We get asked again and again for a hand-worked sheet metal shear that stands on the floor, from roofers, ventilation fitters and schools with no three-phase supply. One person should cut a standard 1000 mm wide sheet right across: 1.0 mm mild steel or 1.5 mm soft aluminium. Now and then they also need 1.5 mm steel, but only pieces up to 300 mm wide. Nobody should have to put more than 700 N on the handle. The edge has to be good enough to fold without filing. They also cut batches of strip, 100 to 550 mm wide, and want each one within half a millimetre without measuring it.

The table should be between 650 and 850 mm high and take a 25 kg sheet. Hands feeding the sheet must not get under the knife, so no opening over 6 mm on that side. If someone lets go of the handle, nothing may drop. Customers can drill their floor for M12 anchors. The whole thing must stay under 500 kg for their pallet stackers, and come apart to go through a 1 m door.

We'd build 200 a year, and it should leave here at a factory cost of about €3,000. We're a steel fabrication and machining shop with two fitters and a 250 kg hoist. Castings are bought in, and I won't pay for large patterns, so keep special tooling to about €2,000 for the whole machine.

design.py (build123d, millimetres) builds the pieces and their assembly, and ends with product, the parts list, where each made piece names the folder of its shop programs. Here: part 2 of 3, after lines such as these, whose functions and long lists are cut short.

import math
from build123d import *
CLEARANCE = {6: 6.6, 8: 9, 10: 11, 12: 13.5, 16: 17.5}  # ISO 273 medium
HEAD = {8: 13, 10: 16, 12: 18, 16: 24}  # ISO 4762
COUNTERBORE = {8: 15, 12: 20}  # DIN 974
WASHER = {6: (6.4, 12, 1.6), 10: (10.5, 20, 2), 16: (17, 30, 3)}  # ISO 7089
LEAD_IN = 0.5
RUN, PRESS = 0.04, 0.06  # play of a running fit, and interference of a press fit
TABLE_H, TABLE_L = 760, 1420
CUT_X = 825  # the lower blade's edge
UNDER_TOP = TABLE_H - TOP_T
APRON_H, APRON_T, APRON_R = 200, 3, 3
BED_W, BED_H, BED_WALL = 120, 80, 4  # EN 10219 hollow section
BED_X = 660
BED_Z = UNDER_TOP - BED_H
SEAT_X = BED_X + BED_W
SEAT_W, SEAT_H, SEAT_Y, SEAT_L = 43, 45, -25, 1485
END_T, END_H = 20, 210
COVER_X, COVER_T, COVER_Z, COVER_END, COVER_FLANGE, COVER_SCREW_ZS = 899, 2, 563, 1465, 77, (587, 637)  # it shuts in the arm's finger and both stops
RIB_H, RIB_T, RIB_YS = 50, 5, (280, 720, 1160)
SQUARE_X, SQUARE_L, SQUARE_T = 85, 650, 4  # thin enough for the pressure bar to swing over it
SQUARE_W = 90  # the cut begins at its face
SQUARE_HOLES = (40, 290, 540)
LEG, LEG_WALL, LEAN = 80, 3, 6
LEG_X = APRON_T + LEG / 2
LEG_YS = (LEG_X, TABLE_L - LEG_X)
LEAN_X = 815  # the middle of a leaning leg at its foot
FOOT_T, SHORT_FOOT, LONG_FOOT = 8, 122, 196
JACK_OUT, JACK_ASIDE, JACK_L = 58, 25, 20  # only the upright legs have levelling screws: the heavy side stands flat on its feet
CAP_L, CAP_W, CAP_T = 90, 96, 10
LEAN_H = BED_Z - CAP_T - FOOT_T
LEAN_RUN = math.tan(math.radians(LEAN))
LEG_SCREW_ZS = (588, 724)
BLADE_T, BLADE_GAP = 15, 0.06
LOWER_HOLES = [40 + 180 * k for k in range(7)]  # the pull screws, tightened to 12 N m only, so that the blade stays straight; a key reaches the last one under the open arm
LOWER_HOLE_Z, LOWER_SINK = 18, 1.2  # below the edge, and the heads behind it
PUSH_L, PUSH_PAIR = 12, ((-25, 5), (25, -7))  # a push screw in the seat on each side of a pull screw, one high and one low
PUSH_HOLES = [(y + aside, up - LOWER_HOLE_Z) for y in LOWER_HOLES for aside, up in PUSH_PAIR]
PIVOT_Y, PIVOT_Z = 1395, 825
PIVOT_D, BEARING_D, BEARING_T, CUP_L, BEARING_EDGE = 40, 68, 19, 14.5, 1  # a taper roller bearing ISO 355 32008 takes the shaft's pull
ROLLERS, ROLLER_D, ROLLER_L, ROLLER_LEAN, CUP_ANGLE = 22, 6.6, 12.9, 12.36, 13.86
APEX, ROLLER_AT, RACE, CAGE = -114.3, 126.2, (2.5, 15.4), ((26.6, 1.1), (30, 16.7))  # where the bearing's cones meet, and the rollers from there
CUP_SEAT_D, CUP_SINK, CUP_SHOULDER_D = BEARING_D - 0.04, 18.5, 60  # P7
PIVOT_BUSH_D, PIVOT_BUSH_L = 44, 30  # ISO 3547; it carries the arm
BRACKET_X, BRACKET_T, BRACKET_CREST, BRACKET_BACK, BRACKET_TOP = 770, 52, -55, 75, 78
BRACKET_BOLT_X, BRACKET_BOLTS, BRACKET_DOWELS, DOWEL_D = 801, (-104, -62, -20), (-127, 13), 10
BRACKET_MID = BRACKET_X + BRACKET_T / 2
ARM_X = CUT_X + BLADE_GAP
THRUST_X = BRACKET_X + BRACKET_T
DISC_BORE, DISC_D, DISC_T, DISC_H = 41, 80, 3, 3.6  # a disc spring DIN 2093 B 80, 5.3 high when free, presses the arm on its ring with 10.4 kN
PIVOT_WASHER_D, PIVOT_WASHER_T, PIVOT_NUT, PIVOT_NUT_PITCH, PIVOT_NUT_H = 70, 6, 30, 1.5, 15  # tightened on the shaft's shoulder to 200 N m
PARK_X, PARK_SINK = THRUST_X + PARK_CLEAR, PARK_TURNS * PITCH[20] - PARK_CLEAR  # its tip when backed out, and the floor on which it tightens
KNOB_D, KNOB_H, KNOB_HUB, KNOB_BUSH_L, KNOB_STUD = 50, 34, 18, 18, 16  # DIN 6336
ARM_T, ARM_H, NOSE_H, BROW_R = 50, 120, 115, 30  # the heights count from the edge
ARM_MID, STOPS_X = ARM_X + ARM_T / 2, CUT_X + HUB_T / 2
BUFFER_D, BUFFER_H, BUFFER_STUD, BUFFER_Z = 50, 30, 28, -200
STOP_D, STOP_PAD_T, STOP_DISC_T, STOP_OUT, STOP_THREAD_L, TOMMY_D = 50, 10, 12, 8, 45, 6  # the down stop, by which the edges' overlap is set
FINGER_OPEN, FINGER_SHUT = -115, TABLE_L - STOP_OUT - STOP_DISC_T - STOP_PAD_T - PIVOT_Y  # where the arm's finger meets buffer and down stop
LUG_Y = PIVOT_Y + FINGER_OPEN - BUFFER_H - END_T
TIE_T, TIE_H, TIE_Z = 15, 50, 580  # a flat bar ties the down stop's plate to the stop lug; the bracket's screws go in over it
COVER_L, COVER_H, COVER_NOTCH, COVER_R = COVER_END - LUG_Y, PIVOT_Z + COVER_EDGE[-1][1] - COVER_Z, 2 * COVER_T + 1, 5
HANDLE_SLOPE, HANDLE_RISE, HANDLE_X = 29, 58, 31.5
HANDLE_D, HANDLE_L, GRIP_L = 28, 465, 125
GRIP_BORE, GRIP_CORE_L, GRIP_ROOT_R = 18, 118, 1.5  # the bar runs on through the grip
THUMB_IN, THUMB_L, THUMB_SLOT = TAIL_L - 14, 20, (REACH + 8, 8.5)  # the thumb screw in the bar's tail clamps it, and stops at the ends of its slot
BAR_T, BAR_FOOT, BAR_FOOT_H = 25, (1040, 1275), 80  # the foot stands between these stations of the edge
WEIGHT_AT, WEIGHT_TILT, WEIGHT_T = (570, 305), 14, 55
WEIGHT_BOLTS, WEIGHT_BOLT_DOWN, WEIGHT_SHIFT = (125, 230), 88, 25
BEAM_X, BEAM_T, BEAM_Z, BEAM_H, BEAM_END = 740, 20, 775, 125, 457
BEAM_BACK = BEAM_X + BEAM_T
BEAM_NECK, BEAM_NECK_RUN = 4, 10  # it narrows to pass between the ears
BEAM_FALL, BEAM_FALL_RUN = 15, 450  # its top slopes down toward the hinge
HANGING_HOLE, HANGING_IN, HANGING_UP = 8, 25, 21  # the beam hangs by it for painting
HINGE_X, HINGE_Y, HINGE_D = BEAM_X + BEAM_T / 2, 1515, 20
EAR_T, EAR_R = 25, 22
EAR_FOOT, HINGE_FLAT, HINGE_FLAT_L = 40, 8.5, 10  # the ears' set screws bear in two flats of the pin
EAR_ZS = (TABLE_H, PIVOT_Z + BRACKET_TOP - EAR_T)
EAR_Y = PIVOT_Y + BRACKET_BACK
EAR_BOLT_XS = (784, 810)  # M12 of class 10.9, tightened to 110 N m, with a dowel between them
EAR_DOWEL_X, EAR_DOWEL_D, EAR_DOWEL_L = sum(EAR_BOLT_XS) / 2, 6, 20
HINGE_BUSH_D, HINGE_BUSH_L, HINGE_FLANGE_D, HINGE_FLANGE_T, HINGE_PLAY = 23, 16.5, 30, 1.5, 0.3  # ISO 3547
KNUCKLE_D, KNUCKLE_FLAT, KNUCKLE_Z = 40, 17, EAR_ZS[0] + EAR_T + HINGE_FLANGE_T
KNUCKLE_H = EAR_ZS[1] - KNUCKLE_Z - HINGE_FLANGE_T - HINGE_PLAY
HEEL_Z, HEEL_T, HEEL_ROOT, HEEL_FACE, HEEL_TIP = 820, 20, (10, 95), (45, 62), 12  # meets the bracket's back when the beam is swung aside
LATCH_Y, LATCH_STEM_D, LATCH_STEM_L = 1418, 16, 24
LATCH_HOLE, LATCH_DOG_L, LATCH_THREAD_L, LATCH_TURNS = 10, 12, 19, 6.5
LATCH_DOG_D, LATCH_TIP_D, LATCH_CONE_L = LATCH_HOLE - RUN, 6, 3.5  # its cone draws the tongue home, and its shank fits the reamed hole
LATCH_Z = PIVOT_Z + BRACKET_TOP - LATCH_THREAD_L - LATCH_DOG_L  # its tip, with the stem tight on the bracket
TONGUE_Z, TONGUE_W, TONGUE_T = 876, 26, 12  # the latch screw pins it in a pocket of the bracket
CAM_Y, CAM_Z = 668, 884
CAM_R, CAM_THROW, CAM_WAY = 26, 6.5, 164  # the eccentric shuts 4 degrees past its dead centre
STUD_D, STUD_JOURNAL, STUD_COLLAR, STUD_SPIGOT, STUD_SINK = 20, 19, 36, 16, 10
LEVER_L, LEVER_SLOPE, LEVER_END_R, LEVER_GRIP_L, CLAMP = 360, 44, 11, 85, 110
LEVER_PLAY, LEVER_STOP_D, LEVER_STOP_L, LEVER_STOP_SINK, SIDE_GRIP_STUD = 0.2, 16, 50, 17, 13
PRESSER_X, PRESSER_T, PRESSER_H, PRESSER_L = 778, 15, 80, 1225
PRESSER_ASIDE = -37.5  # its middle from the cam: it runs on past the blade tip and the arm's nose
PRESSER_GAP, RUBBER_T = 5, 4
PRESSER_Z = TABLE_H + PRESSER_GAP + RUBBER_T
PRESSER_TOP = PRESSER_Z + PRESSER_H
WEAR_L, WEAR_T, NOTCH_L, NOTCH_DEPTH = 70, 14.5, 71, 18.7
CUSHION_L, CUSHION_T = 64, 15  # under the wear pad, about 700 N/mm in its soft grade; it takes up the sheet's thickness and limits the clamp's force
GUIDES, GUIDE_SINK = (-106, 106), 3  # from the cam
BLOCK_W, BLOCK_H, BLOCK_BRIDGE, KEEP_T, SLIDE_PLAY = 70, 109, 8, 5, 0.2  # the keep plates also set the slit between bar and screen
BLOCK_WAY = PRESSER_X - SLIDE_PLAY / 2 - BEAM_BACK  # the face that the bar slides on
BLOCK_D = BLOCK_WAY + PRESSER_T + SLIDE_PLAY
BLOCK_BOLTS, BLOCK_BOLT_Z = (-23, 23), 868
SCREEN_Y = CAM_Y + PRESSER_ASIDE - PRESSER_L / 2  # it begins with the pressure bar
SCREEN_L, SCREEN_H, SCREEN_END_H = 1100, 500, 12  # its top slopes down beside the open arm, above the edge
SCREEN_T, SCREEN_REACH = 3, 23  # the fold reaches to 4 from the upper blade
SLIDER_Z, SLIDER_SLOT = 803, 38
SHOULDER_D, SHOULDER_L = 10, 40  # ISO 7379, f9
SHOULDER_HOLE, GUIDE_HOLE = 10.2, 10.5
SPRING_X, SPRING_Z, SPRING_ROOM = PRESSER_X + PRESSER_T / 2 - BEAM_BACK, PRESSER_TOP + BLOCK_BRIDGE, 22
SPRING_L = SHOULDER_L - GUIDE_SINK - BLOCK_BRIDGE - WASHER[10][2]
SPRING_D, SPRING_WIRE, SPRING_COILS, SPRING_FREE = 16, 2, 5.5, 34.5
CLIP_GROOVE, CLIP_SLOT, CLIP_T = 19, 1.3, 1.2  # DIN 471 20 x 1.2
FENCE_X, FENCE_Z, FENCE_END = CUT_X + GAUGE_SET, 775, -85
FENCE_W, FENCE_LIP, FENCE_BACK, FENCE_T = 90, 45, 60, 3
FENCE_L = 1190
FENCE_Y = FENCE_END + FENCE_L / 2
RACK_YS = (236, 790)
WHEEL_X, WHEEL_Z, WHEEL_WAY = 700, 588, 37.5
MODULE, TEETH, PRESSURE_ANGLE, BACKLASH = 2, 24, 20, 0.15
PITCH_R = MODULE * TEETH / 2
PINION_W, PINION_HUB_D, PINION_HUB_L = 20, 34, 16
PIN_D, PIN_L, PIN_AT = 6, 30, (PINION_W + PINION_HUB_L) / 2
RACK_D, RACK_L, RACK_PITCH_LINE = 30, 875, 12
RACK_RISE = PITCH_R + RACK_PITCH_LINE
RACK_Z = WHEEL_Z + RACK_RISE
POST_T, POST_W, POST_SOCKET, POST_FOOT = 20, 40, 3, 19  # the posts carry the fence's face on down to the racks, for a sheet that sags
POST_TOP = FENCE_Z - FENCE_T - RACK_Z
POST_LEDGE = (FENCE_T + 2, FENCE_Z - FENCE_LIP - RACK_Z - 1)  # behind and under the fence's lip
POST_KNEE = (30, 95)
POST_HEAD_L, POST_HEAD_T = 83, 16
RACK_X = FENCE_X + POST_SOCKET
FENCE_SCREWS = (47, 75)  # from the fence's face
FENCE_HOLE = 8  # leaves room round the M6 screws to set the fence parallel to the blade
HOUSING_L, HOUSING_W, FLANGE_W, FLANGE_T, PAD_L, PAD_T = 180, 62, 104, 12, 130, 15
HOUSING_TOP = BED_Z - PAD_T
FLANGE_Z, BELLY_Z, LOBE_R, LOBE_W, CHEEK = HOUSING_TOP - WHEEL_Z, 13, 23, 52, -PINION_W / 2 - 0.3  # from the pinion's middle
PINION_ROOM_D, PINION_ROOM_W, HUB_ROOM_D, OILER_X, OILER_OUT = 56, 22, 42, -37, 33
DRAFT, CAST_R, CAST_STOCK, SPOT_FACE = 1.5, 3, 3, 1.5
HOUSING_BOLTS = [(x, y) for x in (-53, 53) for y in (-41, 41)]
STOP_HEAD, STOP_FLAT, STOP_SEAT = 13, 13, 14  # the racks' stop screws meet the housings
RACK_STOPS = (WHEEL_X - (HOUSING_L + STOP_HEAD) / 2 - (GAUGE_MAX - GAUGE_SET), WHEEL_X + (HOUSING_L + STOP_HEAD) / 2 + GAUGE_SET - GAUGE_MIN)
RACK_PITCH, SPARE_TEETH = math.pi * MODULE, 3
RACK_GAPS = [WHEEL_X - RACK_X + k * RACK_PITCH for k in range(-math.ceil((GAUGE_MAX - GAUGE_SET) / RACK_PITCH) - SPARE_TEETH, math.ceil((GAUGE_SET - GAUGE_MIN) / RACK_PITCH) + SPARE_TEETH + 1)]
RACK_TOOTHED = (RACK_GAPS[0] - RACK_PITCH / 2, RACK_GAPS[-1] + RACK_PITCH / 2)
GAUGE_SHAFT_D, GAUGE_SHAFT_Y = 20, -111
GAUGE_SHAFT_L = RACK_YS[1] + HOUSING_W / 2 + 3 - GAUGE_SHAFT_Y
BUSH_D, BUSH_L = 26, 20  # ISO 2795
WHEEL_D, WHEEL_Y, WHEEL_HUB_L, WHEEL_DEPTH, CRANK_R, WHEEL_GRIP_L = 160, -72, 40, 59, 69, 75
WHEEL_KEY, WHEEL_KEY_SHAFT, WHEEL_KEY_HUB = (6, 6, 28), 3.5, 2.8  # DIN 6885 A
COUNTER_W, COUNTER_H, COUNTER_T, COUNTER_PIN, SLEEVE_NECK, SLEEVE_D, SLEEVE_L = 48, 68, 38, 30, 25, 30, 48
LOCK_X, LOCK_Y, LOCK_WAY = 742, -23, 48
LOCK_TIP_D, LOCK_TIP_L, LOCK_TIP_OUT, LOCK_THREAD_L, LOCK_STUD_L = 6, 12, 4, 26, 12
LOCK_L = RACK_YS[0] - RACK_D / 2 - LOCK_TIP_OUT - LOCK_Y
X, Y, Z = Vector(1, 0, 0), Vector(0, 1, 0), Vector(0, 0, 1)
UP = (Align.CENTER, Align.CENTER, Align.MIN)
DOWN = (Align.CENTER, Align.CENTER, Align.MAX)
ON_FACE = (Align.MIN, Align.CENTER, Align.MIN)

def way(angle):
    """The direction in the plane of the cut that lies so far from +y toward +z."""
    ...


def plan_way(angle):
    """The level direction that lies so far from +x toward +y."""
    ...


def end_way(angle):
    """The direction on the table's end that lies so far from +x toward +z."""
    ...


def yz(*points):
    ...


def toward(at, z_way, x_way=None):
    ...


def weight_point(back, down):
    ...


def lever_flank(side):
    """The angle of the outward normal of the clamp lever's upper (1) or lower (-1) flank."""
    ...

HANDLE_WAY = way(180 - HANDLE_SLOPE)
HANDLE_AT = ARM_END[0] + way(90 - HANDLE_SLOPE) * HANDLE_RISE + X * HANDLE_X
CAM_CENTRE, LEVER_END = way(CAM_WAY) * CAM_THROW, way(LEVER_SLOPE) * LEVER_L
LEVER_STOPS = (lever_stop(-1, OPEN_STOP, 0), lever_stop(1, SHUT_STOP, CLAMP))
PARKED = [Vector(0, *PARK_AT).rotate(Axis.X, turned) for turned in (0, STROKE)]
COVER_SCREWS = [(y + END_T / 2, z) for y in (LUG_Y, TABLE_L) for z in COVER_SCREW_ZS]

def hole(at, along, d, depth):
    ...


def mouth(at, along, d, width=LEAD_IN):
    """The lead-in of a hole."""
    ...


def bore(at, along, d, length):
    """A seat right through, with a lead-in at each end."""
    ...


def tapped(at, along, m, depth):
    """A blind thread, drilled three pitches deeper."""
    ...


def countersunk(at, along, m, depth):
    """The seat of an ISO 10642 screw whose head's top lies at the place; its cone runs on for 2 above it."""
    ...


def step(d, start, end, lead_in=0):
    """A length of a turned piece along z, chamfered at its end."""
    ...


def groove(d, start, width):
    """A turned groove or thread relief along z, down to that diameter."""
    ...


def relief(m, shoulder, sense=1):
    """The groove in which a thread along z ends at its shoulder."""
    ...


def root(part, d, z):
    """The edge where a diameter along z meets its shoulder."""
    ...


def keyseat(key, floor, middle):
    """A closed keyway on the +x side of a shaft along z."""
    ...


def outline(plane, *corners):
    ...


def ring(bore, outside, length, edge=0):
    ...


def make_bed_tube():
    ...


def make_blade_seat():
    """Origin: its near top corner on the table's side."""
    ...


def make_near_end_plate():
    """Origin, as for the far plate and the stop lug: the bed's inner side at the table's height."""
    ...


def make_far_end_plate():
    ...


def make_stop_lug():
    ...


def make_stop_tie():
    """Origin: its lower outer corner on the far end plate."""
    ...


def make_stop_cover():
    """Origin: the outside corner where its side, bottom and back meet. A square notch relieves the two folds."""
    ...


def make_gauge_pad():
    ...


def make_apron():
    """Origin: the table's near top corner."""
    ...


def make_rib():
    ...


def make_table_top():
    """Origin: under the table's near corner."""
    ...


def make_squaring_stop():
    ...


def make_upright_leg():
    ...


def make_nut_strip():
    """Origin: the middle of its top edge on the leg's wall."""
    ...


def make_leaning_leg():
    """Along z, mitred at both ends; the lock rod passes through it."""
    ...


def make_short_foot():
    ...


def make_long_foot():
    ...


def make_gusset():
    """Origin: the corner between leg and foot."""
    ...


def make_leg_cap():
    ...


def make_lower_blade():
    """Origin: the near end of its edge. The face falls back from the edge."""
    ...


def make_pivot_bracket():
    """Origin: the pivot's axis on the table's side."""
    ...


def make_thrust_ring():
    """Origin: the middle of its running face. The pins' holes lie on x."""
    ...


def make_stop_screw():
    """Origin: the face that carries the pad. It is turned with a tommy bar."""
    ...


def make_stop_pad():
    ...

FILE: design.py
# ---- Hold-down
def make_hinge_ear():
    """Origin: the hinge's axis on its underside."""
    left, right, sole = BRACKET_X - HINGE_X, BRACKET_X + BRACKET_T - HINGE_X, EAR_Y - HINGE_Y
    tangent = plan_way(math.degrees(math.atan2(sole, left) - math.acos(EAR_R / math.hypot(sole, left)))) * EAR_R
    with BuildPart() as part:
        with BuildSketch() as plan:
            with BuildLine():
                Polyline(tangent, (left, sole), (right, sole), (right, sole + EAR_FOOT), (EAR_R, sole + EAR_FOOT), (EAR_R, 0))
                ThreePointArc((EAR_R, 0), (0, EAR_R), tangent)
            make_face()
            fillet(plan.vertices().sort_by_distance((EAR_R, sole + EAR_FOOT))[0], 3)
        extrude(amount=EAR_T, dir=Z)
        hole((0, 0, 0), Z, HINGE_D, EAR_T)
        mouth((0, 0, 0), Z, HINGE_D)
        hole((0, 0, EAR_T / 2), Y, 8, EAR_R + 1)
        for x in EAR_BOLT_XS:
            hole((x - HINGE_X, sole, EAR_T / 2), Y, CLEARANCE[12], EAR_FOOT)
        hole((EAR_DOWEL_X - HINGE_X, sole, EAR_T / 2), Y, EAR_DOWEL_D, EAR_FOOT)
    return part.part


def make_hinge_pin():
    """Origin: its lower end. The flats face +x."""
    with BuildPart() as part:
        Cylinder((HINGE_D - RUN) / 2, EAR_ZS[1] + EAR_T - EAR_ZS[0], align=UP)
        chamfer(part.edges().filter_by(GeomType.CIRCLE), 1)
        with Locations([(HINGE_FLAT, 0, z - EAR_ZS[0] + (EAR_T - HINGE_FLAT_L) / 2) for z in EAR_ZS]):
            Box(5, HINGE_D, HINGE_FLAT_L, align=ON_FACE, mode=Mode.SUBTRACT)
    return part.part


def make_knuckle():
    """Origin: the hinge's axis at its lower end. The beam is welded to its flat."""
    with BuildPart() as part:
        Cylinder(KNUCKLE_D / 2, KNUCKLE_H, align=UP)
        chamfer(part.edges().filter_by(GeomType.CIRCLE), LEAD_IN)
        bore((0, 0, 0), Z, HINGE_BUSH_D, KNUCKLE_H)
        with Locations((0, -KNUCKLE_FLAT, 0)):
            Box(KNUCKLE_D, KNUCKLE_D, KNUCKLE_H, align=(Align.CENTER, Align.MAX, Align.MIN), mode=Mode.SUBTRACT)
    return part.part


def make_heel():
    """Origin: the hinge's axis on its underside. Its hollow root is welded to the knuckle."""
    first, middle, last = (plan_way(angle) * KNUCKLE_D / 2 for angle in (HEEL_ROOT[0], sum(HEEL_ROOT) / 2, HEEL_ROOT[1]))
    face, (near, far) = HINGE_Y - EAR_Y, HEEL_FACE
    with BuildPart() as part:
        with BuildSketch() as plan:
            with BuildLine():
                ThreePointArc(last, middle, first)
                Polyline(first, (face, near), (face, far), (face - HEEL_TIP, far), last)
            make_face()
            fillet(plan.vertices(), LEAD_IN)
        extrude(amount=HEEL_T, dir=Z)
    return part.part


def make_latch_tongue():
    """Origin: the middle of the latch screw's hole. Its square end is welded to the beam."""
    with BuildPart() as part:
        with BuildSketch():
            Circle(TONGUE_W / 2)
            Rectangle(BRACKET_MID - BEAM_BACK, TONGUE_W, align=(Align.MAX, Align.CENTER))
            Circle(LATCH_HOLE / 2, mode=Mode.SUBTRACT)
        extrude(amount=TONGUE_T / 2, both=True)
    return part.part


def make_latch_screw():
    """Origin: the tip of its dog point. The knob is fitted as on the parking screw."""
    shoulder = LATCH_DOG_L + LATCH_THREAD_L
    collar = shoulder + LATCH_STEM_L
    with BuildPart() as part:
        Cone(LATCH_TIP_D / 2, LATCH_DOG_D / 2, LATCH_CONE_L, align=UP)
        step(LATCH_DOG_D, LATCH_CONE_L, LATCH_DOG_L)
        step(12, shoulder, LATCH_DOG_L, (12 - LATCH_DOG_D) / 2)
        step(LATCH_STEM_D, shoulder, collar)
        step(10, collar, collar + KNOB_STUD, 1)
        relief(12, shoulder, -1)
        relief(10, collar)
    return part.part


def make_beam():
    """Origin: its lower front edge, under the cam."""
    end, heel, neck = BEAM_END - CAM_Y, HINGE_Y - KNUCKLE_FLAT - CAM_Y, EAR_Y + BEAM_NECK - CAM_Y
    low, high = KNUCKLE_Z + 1 - BEAM_Z, KNUCKLE_Z + KNUCKLE_H - 1 - BEAM_Z
    cam = Vector(BEAM_T, 0, CAM_Z - BEAM_Z)
    with BuildPart() as part:
        extrude(outline(Plane.YZ, (end, 0), (neck - BEAM_NECK_RUN, 0), (neck, low), (heel, low), (heel, high), (neck, high), (neck - BEAM_NECK_RUN, BEAM_H - BEAM_FALL),
                        (neck - BEAM_NECK_RUN - BEAM_FALL_RUN, BEAM_H), (end, BEAM_H)), BEAM_T, dir=X)
        fillet(part.edges().filter_by(Axis.X).group_by(Axis.Y)[0], 2)
        with BuildSketch(Plane.YZ):
            with Locations((0, SLIDER_Z - BEAM_Z)):
                SlotOverall(SLIDER_SLOT, SHOULDER_HOLE, rotation=90)
        extrude(amount=BEAM_T, mode=Mode.SUBTRACT)
        hole(cam, -X, CLEARANCE[10], BEAM_T)
        hole(cam, -X, STUD_SPIGOT, STUD_SINK + 1)
        mouth(cam, -X, STUD_SPIGOT)
        hole((0, end + HANGING_IN, HANGING_UP), X, HANGING_HOLE, BEAM_T)
        for stop in LEVER_STOPS:
            hole(cam + stop, -X, LEVER_STOP_D, LEVER_STOP_SINK)
        for guide in GUIDES:
            for y in BLOCK_BOLTS:
                tapped((BEAM_T, guide + y, BLOCK_BOLT_Z - BEAM_Z), -X, 8, 12)
    return part.part


def make_guide_block():
    """Origin: the middle of its lower edge on the beam. The pressure bar slides in its step."""
    with BuildPart() as part:
        Box(BLOCK_D, BLOCK_W, BLOCK_H, align=ON_FACE)
        with Locations((BLOCK_WAY, 0, 0)):
            Box(BLOCK_D, BLOCK_W, PRESSER_TOP - BEAM_Z, align=ON_FACE, mode=Mode.SUBTRACT)
        with BuildSketch(Plane.XY.offset(SPRING_Z - BEAM_Z)):
            SlotCenterPoint((BLOCK_D, 0), (SPRING_X, 0), SPRING_ROOM)
        extrude(amount=BLOCK_H, mode=Mode.SUBTRACT)
        hole((SPRING_X, 0, 0), Z, GUIDE_HOLE, BLOCK_H)
        for y in BLOCK_BOLTS:
            hole((0, y, BLOCK_BOLT_Z - BEAM_Z), X, CLEARANCE[8], BLOCK_D)
    return part.part


def make_keep_plate():
    """Origin: the middle of its lower edge on the guide block. The notch clears the spring."""
    with BuildPart() as part:
        with BuildSketch(Plane.YZ) as plate:
            Rectangle(BLOCK_W, BLOCK_H, align=UP[1:])
            with Locations((0, SPRING_Z - BEAM_Z)):
                Rectangle(SPRING_ROOM, BLOCK_H, align=UP[1:], mode=Mode.SUBTRACT)
            fillet(plate.vertices(), KEEP_T / 2)
            with Locations([(y, BLOCK_BOLT_Z - BEAM_Z) for y in BLOCK_BOLTS]):
                Circle(CLEARANCE[8] / 2, mode=Mode.SUBTRACT)
        extrude(amount=KEEP_T)
    return part.part


def make_screen():
    """Origin: its lower near corner on the table's side. Its sloping top is folded over toward the arm."""
    drop = SCREEN_T * math.hypot(SCREEN_L, SCREEN_H - SCREEN_END_H) / SCREEN_L
    middle = (SCREEN_H + SCREEN_END_H) / 2
    with BuildPart() as part:
        extrude(outline(Plane.YZ, (0, 0), (SCREEN_L, 0), (SCREEN_L, SCREEN_END_H), (0, SCREEN_H)), SCREEN_REACH, dir=X)
        extrude(outline(Plane.YZ.offset(SCREEN_T), (0, 0), (SCREEN_L, 0), (SCREEN_L, SCREEN_END_H - drop), (0, SCREEN_H - drop)), SCREEN_REACH, dir=X, mode=Mode.SUBTRACT)
        fillet(part.edges().filter_by(Axis.Z).group_by(Axis.X)[-1], COVER_R)
        for x, z, radius in ((SCREEN_T, middle - drop, SCREEN_T), (0, middle, 2 * SCREEN_T)):
            fillet(part.edges().sort_by_distance((x, SCREEN_L / 2, z))[0], radius)
        for guide in GUIDES:
            for y in BLOCK_BOLTS:
                hole((0, CAM_Y + guide + y - SCREEN_Y, BLOCK_BOLT_Z - BEAM_Z), X, CLEARANCE[8], SCREEN_T)
    return part.part


def make_pressure_bar():
    """Origin: its lower front edge, under the cam."""
    with BuildPart() as part:
        with Locations((0, PRESSER_ASIDE, 0)):
            Box(PRESSER_T, PRESSER_L, PRESSER_H, align=ON_FACE)
        for y in GUIDES:
            tapped((PRESSER_T / 2, y, PRESSER_H), -Z, 8, GUIDE_SINK + 16)
            hole((PRESSER_T / 2, y, PRESSER_H), -Z, SHOULDER_HOLE, GUIDE_SINK)
        with Locations((0, 0, PRESSER_H - NOTCH_DEPTH)):
            Box(PRESSER_T, NOTCH_L, NOTCH_DEPTH, align=ON_FACE, mode=Mode.SUBTRACT)  # its ends take the eccentric's drag on the wear pad
        hole((0, 0, SLIDER_Z - PRESSER_Z), X, 8, PRESSER_T)
    return part.part


def make_rubber_strip():
    with BuildPart() as part:
        Box(PRESSER_T, PRESSER_L, RUBBER_T, align=ON_FACE)
    return part.part


def make_cushion():
    with BuildPart() as part:
        Box(PRESSER_T, CUSHION_L, CUSHION_T, align=ON_FACE)
    return part.part


def make_wear_pad():
    with BuildPart() as part:
        Box(PRESSER_T, WEAR_L, WEAR_T, align=ON_FACE)
    return part.part


def make_return_spring():
    return ring(SPRING_D - 2 * SPRING_WIRE, SPRING_D, SPRING_L)  # the room that its coils take


def make_cam_stud():
    """Origin: the collar's face on the beam."""
    collar = PRESSER_X - BEAM_BACK
    with BuildPart() as part:
        step(STUD_SPIGOT - RUN, 0, -STUD_SINK, 0.5)
        step(STUD_COLLAR, 0, collar, 0.5)
        step(STUD_D - RUN, collar, collar + STUD_JOURNAL, 1)
        fillet(root(part, STUD_D - RUN, collar) + root(part, STUD_SPIGOT - RUN, 0), LEAD_IN)
        groove(CLIP_GROOVE, collar + PRESSER_T + LEVER_PLAY, CLIP_SLOT)
        tapped((0, 0, -STUD_SINK), Z, 10, 18)
    return part.part


def make_lever_stop():
    with BuildPart() as part:
        Cylinder((LEVER_STOP_D + PRESS) / 2, LEVER_STOP_L, align=UP)
        chamfer(part.edges().filter_by(GeomType.CIRCLE), 1)
    return part.part


def make_clamp_lever():
    """Origin: the stud's axis. Its hub is the eccentric."""
    upper, lower, along = way(lever_flank(1)), way(lever_flank(-1)), way(LEVER_SLOPE)
    with BuildPart() as part:
        with BuildSketch(Plane.YZ):
            with BuildLine():
                cam = ThreePointArc(*yz(*(CAM_CENTRE + out * CAM_R for out in (upper, -along, lower))))
                end = ThreePointArc(*yz(*(LEVER_END + out * LEVER_END_R for out in (lower, along, upper))))
                Line(cam @ 1, end @ 0)
                Line(end @ 1, cam @ 0)
            make_face()
        extrude(amount=PRESSER_T, dir=X)
        hole((0, 0, 0), X, STUD_D, PRESSER_T)
        mouth((0, 0, 0), X, STUD_D)
        hole(LEVER_END, X, 8, PRESSER_T)
    return part.part


# ---- Back gauge
def housing_casting():
    """The rack housing as cast: drafted from its flange, with stock on the flange, both ends and the cheek."""
    lean, inner = math.tan(math.radians(DRAFT)), CHEEK + CAST_STOCK
    top, under, end = FLANGE_Z + CAST_STOCK, FLANGE_Z - FLANGE_T - SPOT_FACE, HOUSING_L / 2 + CAST_STOCK
    flank = [(FLANGE_W / 2, top), (FLANGE_W / 2 - (top - under) * lean, under), *((HOUSING_W / 2 + z * lean, z) for z in (under, BELLY_Z, -LOBE_R - 1))]
    half = [(end + (top - BELLY_Z) * lean, top), (end, BELLY_Z), (LOBE_W / 2, BELLY_Z), (LOBE_R - 2, -LOBE_R)]
    with BuildPart() as part:
        with BuildSketch(Plane.YZ) as section:
            Polygon(*[(-y, z) for y, z in flank[:3] + flank[4:]], (inner, -LOBE_R - 1), (inner + (BELLY_Z + LOBE_R) * lean, BELLY_Z), *flank[3::-1], align=None)
            fillet(section.vertices().sort_by(Axis.Y)[:-2], CAST_R)
        extrude(amount=HOUSING_L, both=True)
        with BuildSketch(Plane.XZ) as side:
            Polygon(*[(-x, z) for x, z in half], *half[::-1], align=None)
            fillet(side.vertices().group_by(Axis.Y)[1], 2 * CAST_R)
            fillet(side.vertices().group_by(Axis.Y)[0], LOBE_R - 2)
        extrude(amount=FLANGE_W, both=True, mode=Mode.INTERSECT)
        hole(Y * PIN_AT, Y, HUB_ROOM_D, HOUSING_W)  # an arch over the pinion's hub
        with Locations(Y * PIN_AT):
            Sphere(HUB_ROOM_D / 2, rotation=(90, 0, 0), mode=Mode.SUBTRACT)
    return part.part


def make_rack_housing():
    """Origin: the gauge shaft's axis under the rack. The cheek with the bush lies toward -y."""
    with BuildPart() as part:
        add(housing_casting())
        Box(HOUSING_L, 2 * FLANGE_W, 2 * FLANGE_Z, mode=Mode.INTERSECT)
        hole((0, CHEEK, 0), Y, PINION_ROOM_D, PINION_ROOM_W)
        bore((-HOUSING_L / 2, 0, RACK_RISE), X, RACK_D, HOUSING_L)
        hole((0, 0, 0), -Y, BUSH_D, HOUSING_W)
        mouth((0, CHEEK, 0), -Y, BUSH_D)
        hole((LOCK_X - WHEEL_X, 0, RACK_RISE), -Y, 12, HOUSING_W)
        hole((OILER_X, 0, RACK_RISE), -Y, 6, HOUSING_W)
        for x, y in HOUSING_BOLTS:
            hole((x, y, FLANGE_Z), -Z, CLEARANCE[8], FLANGE_T)
            hole((x, y, FLANGE_Z - FLANGE_T), -Z, COUNTERBORE[8], FLANGE_T)
    return part.part


def make_rack():
    """Origin: the middle of its end in the post. The teeth point down."""
    flank, half = math.tan(math.radians(PRESSURE_ANGLE)), RACK_PITCH / 4
    with BuildPart() as part:
        with Locations(toward((0, 0, 0), -X, Z)):
            Cylinder((RACK_D - RUN) / 2, RACK_L, align=UP)
        chamfer(part.edges().filter_by(GeomType.CIRCLE), 1)
        with BuildSketch(Plane.XZ):
            with Locations((RACK_TOOTHED[0], -RACK_PITCH_LINE - MODULE)):
                Rectangle(len(RACK_GAPS) * RACK_PITCH, MODULE, align=(Align.MIN, Align.MAX))
            with Locations([(x, -RACK_PITCH_LINE) for x in RACK_GAPS]):
                Polygon(*[(side * (half - z * MODULE * flank), z * MODULE) for side, z in ((-1, -1.25), (1, -1.25), (1, 1.25), (-1, 1.25))], align=None)
        extrude(amount=RACK_D / 2, both=True, mode=Mode.SUBTRACT)
        tapped((0, 0, 0), -X, 10, 17)
        for x in RACK_STOPS:
            hole((x - RACK_X, STOP_FLAT, 0), Y, STOP_SEAT, 5)
            tapped((x - RACK_X, STOP_FLAT, 0), -Y, 8, 15)
    return part.part


def pinion_blank():
    with BuildPart() as part:
        step(2 * (PITCH_R + MODULE), PINION_W / 2, -PINION_W / 2, LEAD_IN)
        step(PINION_HUB_D, PINION_W / 2, PINION_W / 2 + PINION_HUB_L, 1)
        bore((0, 0, -PINION_W / 2), Z, GAUGE_SHAFT_D, PINION_W + PINION_HUB_L)
    return part.part


def make_pinion():
    """Origin: the middle of its teeth. The pin's hole runs along x, under a gap."""
    pressure = math.radians(PRESSURE_ANGLE)
    base, floor, outside = PITCH_R * math.cos(pressure), PITCH_R - 1.25 * MODULE, PITCH_R + 1.25 * MODULE
    at_base = (math.pi * MODULE / 2 + BACKLASH) / (2 * PITCH_R) - math.tan(pressure) + pressure
    rolls = [math.sqrt((outside / base) ** 2 - 1) * k / 5 for k in range(6)]
    with BuildPart() as part:
        add(pinion_blank())
        with BuildSketch(mode=Mode.PRIVATE) as gap:
            with BuildLine():
                flanks = [Spline([plan_way(side * math.degrees(at_base + roll - math.atan(roll))) * base * math.hypot(1, roll) for roll in rolls]) for side in (-1, 1)]
                Line(flanks[0] @ 1, flanks[1] @ 1)
                Polyline(flanks[1] @ 0, (flanks[1] @ 0) * (floor / base), (flanks[0] @ 0) * (floor / base), flanks[0] @ 0)
            make_face()
        with BuildSketch():
            with PolarLocations(0, TEETH):
                add(gap.sketch)
        extrude(amount=PINION_W / 2, both=True, mode=Mode.SUBTRACT)
        hole((-PINION_HUB_D, 0, PIN_AT), X, PIN_D, 2 * PINION_HUB_D)
    return part.part


def make_gauge_shaft():
    """Origin: its end in the handwheel. Keyway and pin holes face +x."""
    with BuildPart() as part:
        Cylinder((GAUGE_SHAFT_D - RUN) / 2, GAUGE_SHAFT_L, align=UP)
        chamfer(part.edges().filter_by(GeomType.CIRCLE), 1)
        groove(CLIP_GROOVE, WHEEL_Y - GAUGE_SHAFT_Y + CLIP_T - CLIP_SLOT, CLIP_SLOT)
        keyseat(WHEEL_KEY, GAUGE_SHAFT_D / 2 - WHEEL_KEY_SHAFT, WHEEL_Y - WHEEL_HUB_L / 2 - GAUGE_SHAFT_Y)
        tapped((0, 0, 0), Z, 6, 16)
        for y in (RACK_YS[0] + PIN_AT, RACK_YS[1] - PIN_AT):
            hole((-GAUGE_SHAFT_D, 0, y - GAUGE_SHAFT_Y), X, PIN_D, 2 * GAUGE_SHAFT_D)
    return part.part


def make_lock_rod():
    """Origin: the shoulder to which the lever is run up with thread locker."""
    with BuildPart() as part:
        step(12, 0, LOCK_L, 1)
        step(8, 0, -LOCK_STUD_L, 0.8)
        relief(8, 0, -1)
        hole((0, 0, LOCK_L), -Z, LOCK_TIP_D, LOCK_TIP_L - LOCK_TIP_OUT)
    return part.part


def make_lock_tip():
    with BuildPart() as part:
        Cylinder((LOCK_TIP_D + 0.03) / 2, LOCK_TIP_L, align=UP)
        chamfer(part.edges().filter_by(GeomType.CIRCLE), 0.6)
    return part.part


def make_fence_post():
    """Origin: the rack's axis on its face toward the table. The fence lies on its head."""
    (neck, ledge), (knee, knee_z), chin = POST_LEDGE, POST_KNEE, POST_TOP - POST_HEAD_T
    with BuildPart() as part:
        with BuildSketch(Plane.XZ) as side:
            Polygon((0, -POST_FOOT), (POST_T, -POST_FOOT), (POST_T, knee_z), POST_KNEE, (knee, chin), (POST_HEAD_L, chin), (POST_HEAD_L, POST_TOP),
                    (neck + FENCE_T, POST_TOP), POST_LEDGE, (0, ledge), align=None)
            for corner, radius in (((POST_T, knee_z), 3), ((knee, chin), 10), (POST_LEDGE, 2)):
                fillet(side.vertices().sort_by_distance(corner)[0], radius)
        extrude(amount=POST_W / 2, both=True)
        hole((0, 0, 0), X, RACK_D, POST_SOCKET)
        countersunk((POST_T, 0, 0), -X, 10, POST_T)
        for x in FENCE_SCREWS:
            hole((x, 0, POST_TOP), -Z, 6, POST_HEAD_T)
    return part.part


def make_fence():
    """Origin: the middle of the top edge of the face that the sheet meets."""
    t = FENCE_T
    with BuildPart() as part:
        with BuildSketch(Plane.XZ) as section:
            Polygon((0, 0), (0, -FENCE_LIP), (t, -FENCE_LIP), (t, -t), (FENCE_W - t, -t), (FENCE_W - t, -FENCE_BACK), (FENCE_W, -FENCE_BACK), (FENCE_W, 0), align=None)
            fillet(section.vertices().group_by(Axis.Y)[-2], t)
            fillet(section.vertices().group_by(Axis.Y)[-1], 2 * t)
        extrude(amount=FENCE_L / 2, both=True)
        for rack in RACK_YS:
            for x in FENCE_SCREWS:
                hole((x, rack - FENCE_Y, 0), -Z, FENCE_HOLE, t)
    return part.part


# ---- Bought parts
def hex_socket(top, flats, depth):
    with BuildSketch(Plane.XY.offset(top), mode=Mode.PRIVATE) as socket:
        RegularPolygon(flats / 2, 6, major_radius=False)
    extrude(socket.sketch, -depth, mode=Mode.SUBTRACT)


def make_cap_screw(m, length):
    """ISO 4762."""
    with BuildPart() as part:
        step(HEAD[m], 0, m, 0.1 * m)
        step(m, 0, -length, 0.6)
        hex_socket(m, m - 2, 0.55 * m)
    return part.part


def make_sunk_screw(m, length):
    """ISO 10642."""
    with BuildPart() as part:
        Cone(m / 2, 1.12 * m, 0.62 * m, align=DOWN)
        step(m, 0, -length, 0.1 * m)
        hex_socket(0, round(0.6 * m), 0.44 * m)
    return part.part


def make_button_screw(m, length):
    """ISO 7380."""
    with BuildPart() as part:
        with BuildSketch(Plane.XZ):
            with BuildLine():
                rim = Polyline((0.42 * m, 0.55 * m), (0, 0.55 * m), (0, 0), (0.875 * m, 0), (0.875 * m, 0.08 * m))
                RadiusArc(rim @ 0, rim @ 1, m)
            make_face()
        revolve(axis=Axis.Z)
        step(m, 0, -length, 0.6)
        hex_socket(0.55 * m, round(0.6 * m), 0.35 * m)
    return part.part


def make_set_screw(m, length):
    """ISO 4026."""
    with BuildPart() as part:
        step(m, 0, -length, 0.6)
        hex_socket(0, m / 2, 0.39 * m)
    return part.part


def make_shoulder_screw(length):
    """ISO 7379, M8. Origin: the shoulder's end."""
    with BuildPart() as part:
        step(SHOULDER_D - RUN, length, 0, 0.3)
        step(16, length, length + 7, 0.6)
        step(8, 0, -13, 0.75)
        groove(6.25, -2.8, 2.8)
        hex_socket(length + 7, 5, 4.2)
    return part.part


def make_thumb_screw():
    """DIN 653, M8."""
    with BuildPart() as part:
        Cylinder(15, 6, align=UP)
        chamfer(part.edges().filter_by(GeomType.CIRCLE), 0.6)
        with PolarLocations(15, 72):
            Box(0.6, 0.6, 6, rotation=(0, 0, 45), align=UP, mode=Mode.SUBTRACT)  # straight knurl
        step(8, 0, -THUMB_L, 0.75)
    return part.part


def make_bearing_cup():
    """Origin, as for the cone: the middle of the cup's back."""
    slope = math.tan(math.radians(CUP_ANGLE))
    with BuildPart() as part:
        Cylinder(BEARING_D / 2, CUP_L, align=UP)
        fillet(root(part, BEARING_D, 0), BEARING_EDGE)
        Cone(RUN - APEX * slope, RUN + (CUP_L - APEX) * slope, CUP_L, align=UP, mode=Mode.SUBTRACT)  # the rollers bear on it, but are drawn just clear
    return part.part

def make_bearing_cone():
    """The inner ring with its rollers and cage."""
    taper, slope = (math.tan(math.radians(angle)) for angle in (CUP_ANGLE - ROLLER_LEAN, 2 * ROLLER_LEAN - CUP_ANGLE))
    (low, high), (small, large) = RACE, ((z - APEX) * slope + 0.05 for z in RACE)
    lip, rib = small + 0.12 * ROLLER_D, large + 0.35 * ROLLER_D
    with BuildPart() as part:
        revolve(outline(Plane.XZ, *CAGE, *((r - 0.8, z) for r, z in reversed(CAGE))), Axis.Z)
        with Locations([Rot(0, 0, 360 * k / ROLLERS) * Pos(0, 0, APEX) * Rot(0, ROLLER_LEAN, 0) * Pos(0, 0, ROLLER_AT) for k in range(ROLLERS)]):
            Cone((ROLLER_AT - ROLLER_L / 2) * taper, (ROLLER_AT + ROLLER_L / 2) * taper, ROLLER_L)
        revolve(outline(Plane.XZ, (PIVOT_D / 2, 0), (lip, 0), (lip, low), (small, low), (large, high), (rib, high), (rib, BEARING_T), (PIVOT_D / 2, BEARING_T)), Axis.Z)
        fillet(root(part, PIVOT_D, BEARING_T), BEARING_EDGE)
    return part.part


def make_disc_spring():
    """DIN 2093, as fitted. Origin: the middle of the plane on which its outer edge stands."""
    with BuildPart() as part:
        revolve(outline(Plane.XZ, (DISC_D / 2, 0), (DISC_D / 2, DISC_T), (DISC_BORE / 2, DISC_H), (DISC_BORE / 2, DISC_H - DISC_T)), Axis.Z)
    return part.part


def make_nut(m, flats, height):
    """ISO 4032 or ISO 4035."""
    with BuildPart() as part:
        Cylinder(0.58 * flats, height, align=UP)
        chamfer(part.edges().filter_by(GeomType.CIRCLE), 0.1 * m)
        with BuildSketch():
            RegularPolygon(flats / 2, 6, major_radius=False)
        extrude(amount=height, mode=Mode.INTERSECT)
        hole((0, 0, 0), Z, m, height)
    return part.part


def make_dowel(d, length):
    """ISO 2338."""
    with BuildPart() as part:
        Cylinder(d / 2, length, align=UP)
        chamfer(part.edges().filter_by(GeomType.CIRCLE), 0.1 * d)
    return part.part


def make_hinge_bush():
    """ISO 3547, flanged. Origin: under the flange."""
    with BuildPart() as part:
        step(HINGE_FLANGE_D, 0, HINGE_FLANGE_T)
        step(HINGE_BUSH_D, 0, HINGE_FLANGE_T - HINGE_BUSH_L, 0.4)
        hole((0, 0, HINGE_FLANGE_T), -Z, HINGE_D, HINGE_BUSH_L)
        fillet(root(part, HINGE_D, HINGE_FLANGE_T), 1.3)
    return part.part


def make_key(width, height, length):
    """DIN 6885 A."""
    with BuildPart() as part:
        with BuildSketch():
            SlotOverall(length, width)
        extrude(amount=height)
        chamfer(part.edges().filter_by(Plane.XY), 0.3)
    return part.part


def make_spring_pin():
    """ISO 8752."""
    with BuildPart() as part:
        Cylinder(PIN_D / 2, PIN_L, align=DOWN)
        chamfer(part.edges().filter_by(GeomType.CIRCLE), 1.3, 0.6)
        hole((0, 0, 0), -Z, 3.6, PIN_L)
        Box(0.72, PIN_D, PIN_L, align=(Align.CENTER, Align.MAX, Align.MAX), mode=Mode.SUBTRACT)
    return part.part


def make_circlip():
    """DIN 471, sprung into its groove."""
    inner = CLIP_GROOVE / 2
    with BuildPart() as part:
        with BuildSketch():
            with Locations((0, 0.5)):
                Circle(inner + 2.1)
            Rectangle(11.6, inner + 4, align=(Align.CENTER, Align.MAX))
            Circle(inner + 3.9, mode=Mode.INTERSECT)
            Circle(inner, mode=Mode.SUBTRACT)
            Rectangle(3.6, 2 * inner, align=(Align.CENTER, Align.MAX), mode=Mode.SUBTRACT)
            with Locations((-3.8, -10.8), (3.8, -10.8)):
                Circle(1, mode=Mode.SUBTRACT)
        extrude(amount=CLIP_T)
    return part.part


def make_grease_nipple():
    """DIN 71412 A, M6."""
    with BuildPart() as part:
        step(6, 0, -5.5, 0.6)
        with BuildSketch():
            RegularPolygon(3.5, 6, major_radius=False, rotation=30)
        extrude(amount=3)
        revolve(outline(Plane.XZ, (0, 3), (3, 3), (2.45, 4.4), (2.45, 5.8), (3.25, 6.8), (3.25, 7.9), (1.6, 10.5), (0, 10.5)), Axis.Z)
        hole((0, 0, -5.5), Z, 2.5, 8.5)
        hole((0, 0, 10), Z, 2, 1)
        with Locations((0, 0, 9.6)):
            Sphere(0.9)  # the ball that closes it
    return part.part


def make_eye_bolt():
    """DIN 580 M10."""
    with BuildPart() as part:
        step(10, 0, -17, 0.9)
        step(25, 0, 3.6)
        with Locations((0, 0, 3.6)):
            Cone(12.25, 2.8, 4.4, align=UP)
        with Locations(Location((0, 0, 22.5), (90, 0, 0))):
            Torus(17.5, 5)
    return part.part


def make_star_knob():
    """DIN 6336, with an M10 bush. Origin: the hub's face."""
    with BuildPart() as part:
        with BuildSketch(Plane.XY.offset(KNOB_H / 2)) as star:
            Circle(KNOB_D / 2)
            with PolarLocations(0.56 * KNOB_D, 7):
                Circle(0.15 * KNOB_D, mode=Mode.SUBTRACT)
            fillet(star.vertices(), 0.06 * KNOB_D)
        extrude(amount=KNOB_H / 2)
        with Locations((0, 0, KNOB_H - 0.9 * KNOB_D)):
            Sphere(0.9 * KNOB_D, mode=Mode.INTERSECT)
        Cylinder(KNOB_HUB / 2, KNOB_H / 2, align=UP)
        hole((0, 0, 0), Z, 10, KNOB_BUSH_L)
    return part.part


def make_buffer():
    """A rubber stop buffer with one M10 stud."""
    with BuildPart() as part:
        Cylinder(BUFFER_D / 2, BUFFER_H, align=UP)
        fillet(part.edges().sort_by(Axis.Z)[-1], 3)
        step(10, 0, -BUFFER_STUD, 0.9)
    return part.part


def make_handle_grip():
    """A tapered push-on grip."""
    with BuildPart() as part:
        Cone(11.5, 14.5, GRIP_L, align=UP)
        fillet(part.edges().sort_by(Axis.Z)[-1], 5)
        hole((0, 0, 0), Z, GRIP_BORE, GRIP_CORE_L + 2)
        mouth((0, 0, 0), Z, GRIP_BORE, GRIP_ROOT_R)
    return part.part


def make_lever_grip():
    """A fixed handle with an M8 stud."""
    with BuildPart() as part:
        Cone(10, 12.5, LEVER_GRIP_L, align=UP)
        fillet(part.edges().sort_by(Axis.Z)[-1], 5)
        step(8, 0, -SIDE_GRIP_STUD, 0.75)
    return part.part


def make_wheel_grip():
    """The sleeve of a revolving handle. Origin, as for its spindle: the face on the wheel."""
    with BuildPart() as part:
        with Locations((0, 0, WHEEL_GRIP_L)):
            Cone(9, 11.5, WHEEL_GRIP_L - 2, align=DOWN)
        fillet(part.edges().sort_by(Axis.Z)[-1], 4)
        hole((0, 0, 0), Z, 10.2, WHEEL_GRIP_L)
        hole((0, 0, WHEEL_GRIP_L), -Z, 14, 12.3)
    return part.part


def make_grip_spindle():
    with BuildPart() as part:
        step(8, 0, -SIDE_GRIP_STUD, 0.75)
        step(14, 0, 1.8)
        step(10, 0, WHEEL_GRIP_L - 12)
        step(13, WHEEL_GRIP_L - 12, WHEEL_GRIP_L - 5, 0.5)
        hex_socket(WHEEL_GRIP_L - 5, 5, 4)
    return part.part


def make_handwheel():
    """Two spokes, dished. Origin: the back of the hub; the keyway and the grip's thread lie toward +x."""
    rim = WHEEL_D / 2
    with BuildPart() as part:
        revolve(outline(Plane.XZ, (15, 20), (rim - 12, WHEEL_DEPTH - 19), (rim - 12, WHEEL_DEPTH - 4), (19, WHEEL_HUB_L - 2), (15, WHEEL_HUB_L - 2)), Axis.Z)
        Box(WHEEL_D, 36, WHEEL_DEPTH, align=UP, mode=Mode.INTERSECT)
        with BuildSketch(Plane.XZ):
            with Locations((rim, WHEEL_DEPTH)):
                RectangleRounded(19, 24, 7, align=(Align.MAX, Align.MAX))
        revolve(axis=Axis.Z)
        step(42, 0, WHEEL_HUB_L)
        with Locations((CRANK_R, 0, WHEEL_DEPTH + 1)):
            Cylinder(10, 16, align=DOWN)
        hole((CRANK_R, 0, WHEEL_DEPTH + 1), -Z, 8, SIDE_GRIP_STUD + 2)
        hole((0, 0, 0), Z, GAUGE_SHAFT_D, WHEEL_HUB_L)
        Box(GAUGE_SHAFT_D / 2 + WHEEL_KEY_HUB, WHEEL_KEY[0], WHEEL_HUB_L, align=ON_FACE, mode=Mode.SUBTRACT)
    return part.part


def make_lock_lever():
    """An adjustable clamping lever, tapped M8. Origin: its seat; the lever points to +x."""
    with BuildPart() as part:
        for x, z, w, h in ((0, 18, 11.5, 9), (19, 22.5, 10, 8), (41, 31, 12, 8), (63, 35.5, 12.5, 7.5)):
            with BuildSketch(Plane((x, 0, z), x_dir=Y, z_dir=X)):
                Ellipse(w / 2, h / 2)
        loft()
        fillet(part.edges().group_by(Axis.X)[-1], 1.8)
        step(13.5, 4.5, 0, 0.5)
        with Locations((0, 0, 4.5)):
            Cone(9.25, 8, 21.5, align=UP)
        hole((0, 0, 0), Z, 8, 13)
    return part.part


def make_counter_case():
    """A mechanical position indicator. Origin: its axis on its back; the window lies toward +y."""
    top = COUNTER_H - COUNTER_W / 2
    with BuildPart() as part:
        with BuildSketch():
            with Locations((0, top)):
                RectangleRounded(COUNTER_W, COUNTER_H, 6, align=(Align.CENTER, Align.MAX))
        extrude(amount=COUNTER_T)
        fillet(part.edges().group_by(Axis.Z)[-1], 3)
        with Locations((0, top, COUNTER_T / 2)):
            Box(32, 2, 10, mode=Mode.SUBTRACT)
        with Locations((0, COUNTER_PIN, 0)):
            Cylinder(3, 7, align=DOWN)  # torque pin
        hole((0, 0, 0), Z, SLEEVE_NECK + 0.1, COUNTER_T)
    return part.part


def make_counter_sleeve():
    with BuildPart() as part:
        step(SLEEVE_NECK, 0.5, SLEEVE_L)
        step(SLEEVE_D, COUNTER_T + 0.1, SLEEVE_L, 0.5)
        hole((0, 0, 0), Z, GAUGE_SHAFT_D, SLEEVE_L)
        hole((0, 0, (COUNTER_T + SLEEVE_L) / 2), X, 5, SLEEVE_D)
    return part.part


if __name__ == "__main__":
    pivot, cam, hinge = Vector(0, PIVOT_Y, PIVOT_Z), Vector(0, CAM_Y, CAM_Z), Vector(HINGE_X, HINGE_Y, 0)
    arm, arm_mid, wheel, lock = pivot + X * ARM_X, pivot + X * ARM_MID, Vector(WHEEL_X, 0, WHEEL_Z), Vector(LOCK_X, LOCK_Y, RACK_Z)
    crank, presser_mid = end_way(WHEEL_WAY), PRESSER_X + PRESSER_T / 2
    park, latch, stops = pivot + PARKED[0] + X * PARK_X, Vector(BRACKET_MID, LATCH_Y, LATCH_Z), pivot + (STOPS_X, 0, BUFFER_Z)
    grip_at = wheel + Y * (WHEEL_Y - WHEEL_DEPTH - 1) + crank * CRANK_R
    weight_bolts = [arm_mid + weight_point(back, WEIGHT_BOLT_DOWN) + X * (BAR_T / 2 + WEIGHT_T) for back in WEIGHT_BOLTS]
    handle_end = arm + HANDLE_AT + HANDLE_WAY * HANDLE_L
    thumb_at = arm + HANDLE_AT - HANDLE_WAY * THUMB_IN + X * (ARM_T - HANDLE_X)
    fence_screws = [Vector(FENCE_X + x, y, FENCE_Z) for y in RACK_YS for x in FENCE_SCREWS]
    racks = list(zip(RACK_YS, (1, -1)))  # each with the way that its pinion's hub points
    legs = list(zip(LEG_YS, (1, -1)))  # each with the way into the table

    gauge_pad, rib, leg_cap, leaning_leg, long_foot, gusset = make_gauge_pad(), make_rib(), make_leg_cap(), make_leaning_leg(), make_long_foot(), make_gusset()
    upright_leg, nut_strip, short_foot, hinge_ear, stop_pin = make_upright_leg(), make_nut_strip(), make_short_foot(), make_hinge_ear(), make_lever_stop()
    guide_block, return_spring, rack_housing, rack, pinion, fence_post = make_guide_block(), make_return_spring(), make_rack_housing(), make_rack(), make_pinion(), make_fence_post()
    star_knob, pivot_nut, shoulder_screw, circlip, spring_pin = make_star_knob(), make_nut(PIVOT_NUT, 46, PIVOT_NUT_H), make_shoulder_screw(SHOULDER_L), make_circlip(), make_spring_pin()
    sunk_m10, sunk_m6, button_m10, button_m6 = make_sunk_screw(10, 30), make_sunk_screw(6, 12), make_button_screw(10, 20), make_button_screw(6, 16)
    bracket_screw, bar_screw, weight_screw, ear_screw = make_cap_screw(12, 65), make_cap_screw(12, 80), make_cap_screw(16, 100), make_cap_screw(12, 60)
    block_screw, housing_screw, rack_stop, ear_set_screw = make_cap_screw(8, 50), make_cap_screw(8, 25), make_cap_screw(8, 12), make_set_screw(8, 12)
    dowel, gauge_bush, hinge_bush, nipple = make_dowel(DOWEL_D, 50), ring(GAUGE_SHAFT_D, BUSH_D, BUSH_L, 0.6), make_hinge_bush(), make_grease_nipple()
    keep_plate, fence_washer, washer, weight_washer = make_keep_plate(), ring(*WASHER[6]), ring(*WASHER[10]), ring(*WASHER[16])
    levelling_screw, push_screw, cover_screw = make_set_screw(8, JACK_L), make_set_screw(10, PUSH_L), make_button_screw(6, 10)
    ear_dowel = make_dowel(EAR_DOWEL_D, EAR_DOWEL_L)

    assembly = Compound(children=[
        Location((BED_X + BED_W / 2, 0, BED_Z + BED_H / 2)) * make_bed_tube(),  # Bed tube-1
        Location((SEAT_X, SEAT_Y, TABLE_H)) * make_blade_seat(),  # Blade seat-1
        Location((BED_X, -END_T, TABLE_H)) * make_near_end_plate(),  # Near end plate-1
        Location((BED_X, TABLE_L, TABLE_H)) * make_far_end_plate(),  # Far end plate-1
        Location((BED_X, LUG_Y, TABLE_H)) * make_stop_lug(),  # Stop lug-1
        Location((SEAT_X + SEAT_W, TABLE_L, TIE_Z)) * make_stop_tie(),  # Stop tie-1
        *[Location((WHEEL_X, y, HOUSING_TOP)) * gauge_pad for y in RACK_YS],  # Gauge pad
        Location((0, 0, TABLE_H)) * make_apron(),  # Apron-1
        *[Location((APRON_T, y, UNDER_TOP - RIB_H)) * rib for y in RIB_YS],  # Rib
        Location((0, 0, UNDER_TOP)) * make_table_top(),  # Table top-1
        *[Location((LEAN_X - LEAN_H * LEAN_RUN, y, BED_Z - CAP_T)) * leg_cap for y in (CAP_W / 2, TABLE_L - CAP_W / 2)],  # Leg cap
        *[Location((LEAN_X, y, FOOT_T), (0, -LEAN, 0)) * leaning_leg for y in LEG_YS],  # Leaning leg
        *[Location((LEAN_X, y, 0), (0, 0, 180)) * long_foot for y in LEG_YS],  # Long foot
        *[Location((LEAN_X - LEG / 2 / math.cos(math.radians(LEAN)), y, FOOT_T)) * gusset for y in LEG_YS],  # Gusset
        *[toward((LEG_X, y, FOOT_T), Z, X * inward) * upright_leg for y, inward in legs],  # Upright leg
        *[toward((LEG_X, y - inward * (LEG / 2 - LEG_WALL), UNDER_TOP), Z, X * inward) * nut_strip for y, inward in legs],  # Nut strip
        *[Location((LEG_X, y, 0)) * short_foot for y in LEG_YS],  # Short foot
        *[Location((LEG_X + JACK_OUT, y + JACK_ASIDE, JACK_L)) * levelling_screw for y in LEG_YS],  # Levelling screw
        *[toward((LEG_X, y - inward * LEG_X, z), -Y * inward) * button_m10 for y, inward in legs for z in LEG_SCREW_ZS],  # Leg screw
        Location((SQUARE_X, 0, TABLE_H)) * make_squaring_stop(),  # Squaring stop-1
        *[Location((SQUARE_X + x, SQUARE_W / 2, TABLE_H + SQUARE_T)) * sunk_m6 for x in SQUARE_HOLES],  # Squaring screw
        Location((CUT_X, SEAT_Y, TABLE_H)) * make_lower_blade(),  # Lower blade-1
        *[toward((CUT_X - LOWER_SINK, SEAT_Y + y, TABLE_H - LOWER_HOLE_Z), X) * sunk_m10 for y in LOWER_HOLES],  # Lower blade screw
        *[toward((CUT_X - BLADE_T, SEAT_Y + y, TABLE_H + z), X) * push_screw for y, z in PUSH_HOLES],  # Blade push screw
        toward(stops + Y * (FINGER_OPEN - BUFFER_H), Y) * make_buffer(),  # Buffer-1
        toward(stops + Y * FINGER_SHUT, Y) * make_stop_pad(),  # Stop pad-1
        toward(stops + Y * (FINGER_SHUT + STOP_PAD_T), Y, X) * make_stop_screw(),  # Stop screw-1
        toward((stops.X, TABLE_L + END_T, stops.Z), Y) * make_nut(16, 24, 14.8),  # Stop nut-1
        Location((COVER_X + COVER_T, COVER_END, COVER_Z)) * make_stop_cover(),  # Stop cover-1
        *[toward((COVER_X + COVER_T, y, z), X) * cover_screw for y, z in COVER_SCREWS],  # Cover screw

        Location(pivot + X * BRACKET_X) * make_pivot_bracket(),  # Pivot bracket-1
        *[toward((BRACKET_BOLT_X, PIVOT_Y + y, TABLE_H - SEAT_H), -Z) * bracket_screw for y in BRACKET_BOLTS],  # Bracket screw
        *[Location((BRACKET_BOLT_X, PIVOT_Y + y, TABLE_H - 30)) * dowel for y in BRACKET_DOWELS],  # Bracket dowel
        toward(pivot + X * (BRACKET_X + CUP_SINK), -X) * make_bearing_cup(),  # Bearing cup-1
        toward(pivot + X * (BRACKET_X + CUP_SINK), -X) * make_bearing_cone(),  # Bearing cone-1
        toward(pivot + X * THRUST_X, -X) * ring(PIVOT_D, PIVOT_BUSH_D, PIVOT_BUSH_L, 0.4),  # Pivot bush-1
        toward(pivot + X * THRUST_X, X, Y) * make_thrust_ring(),  # Thrust ring-1
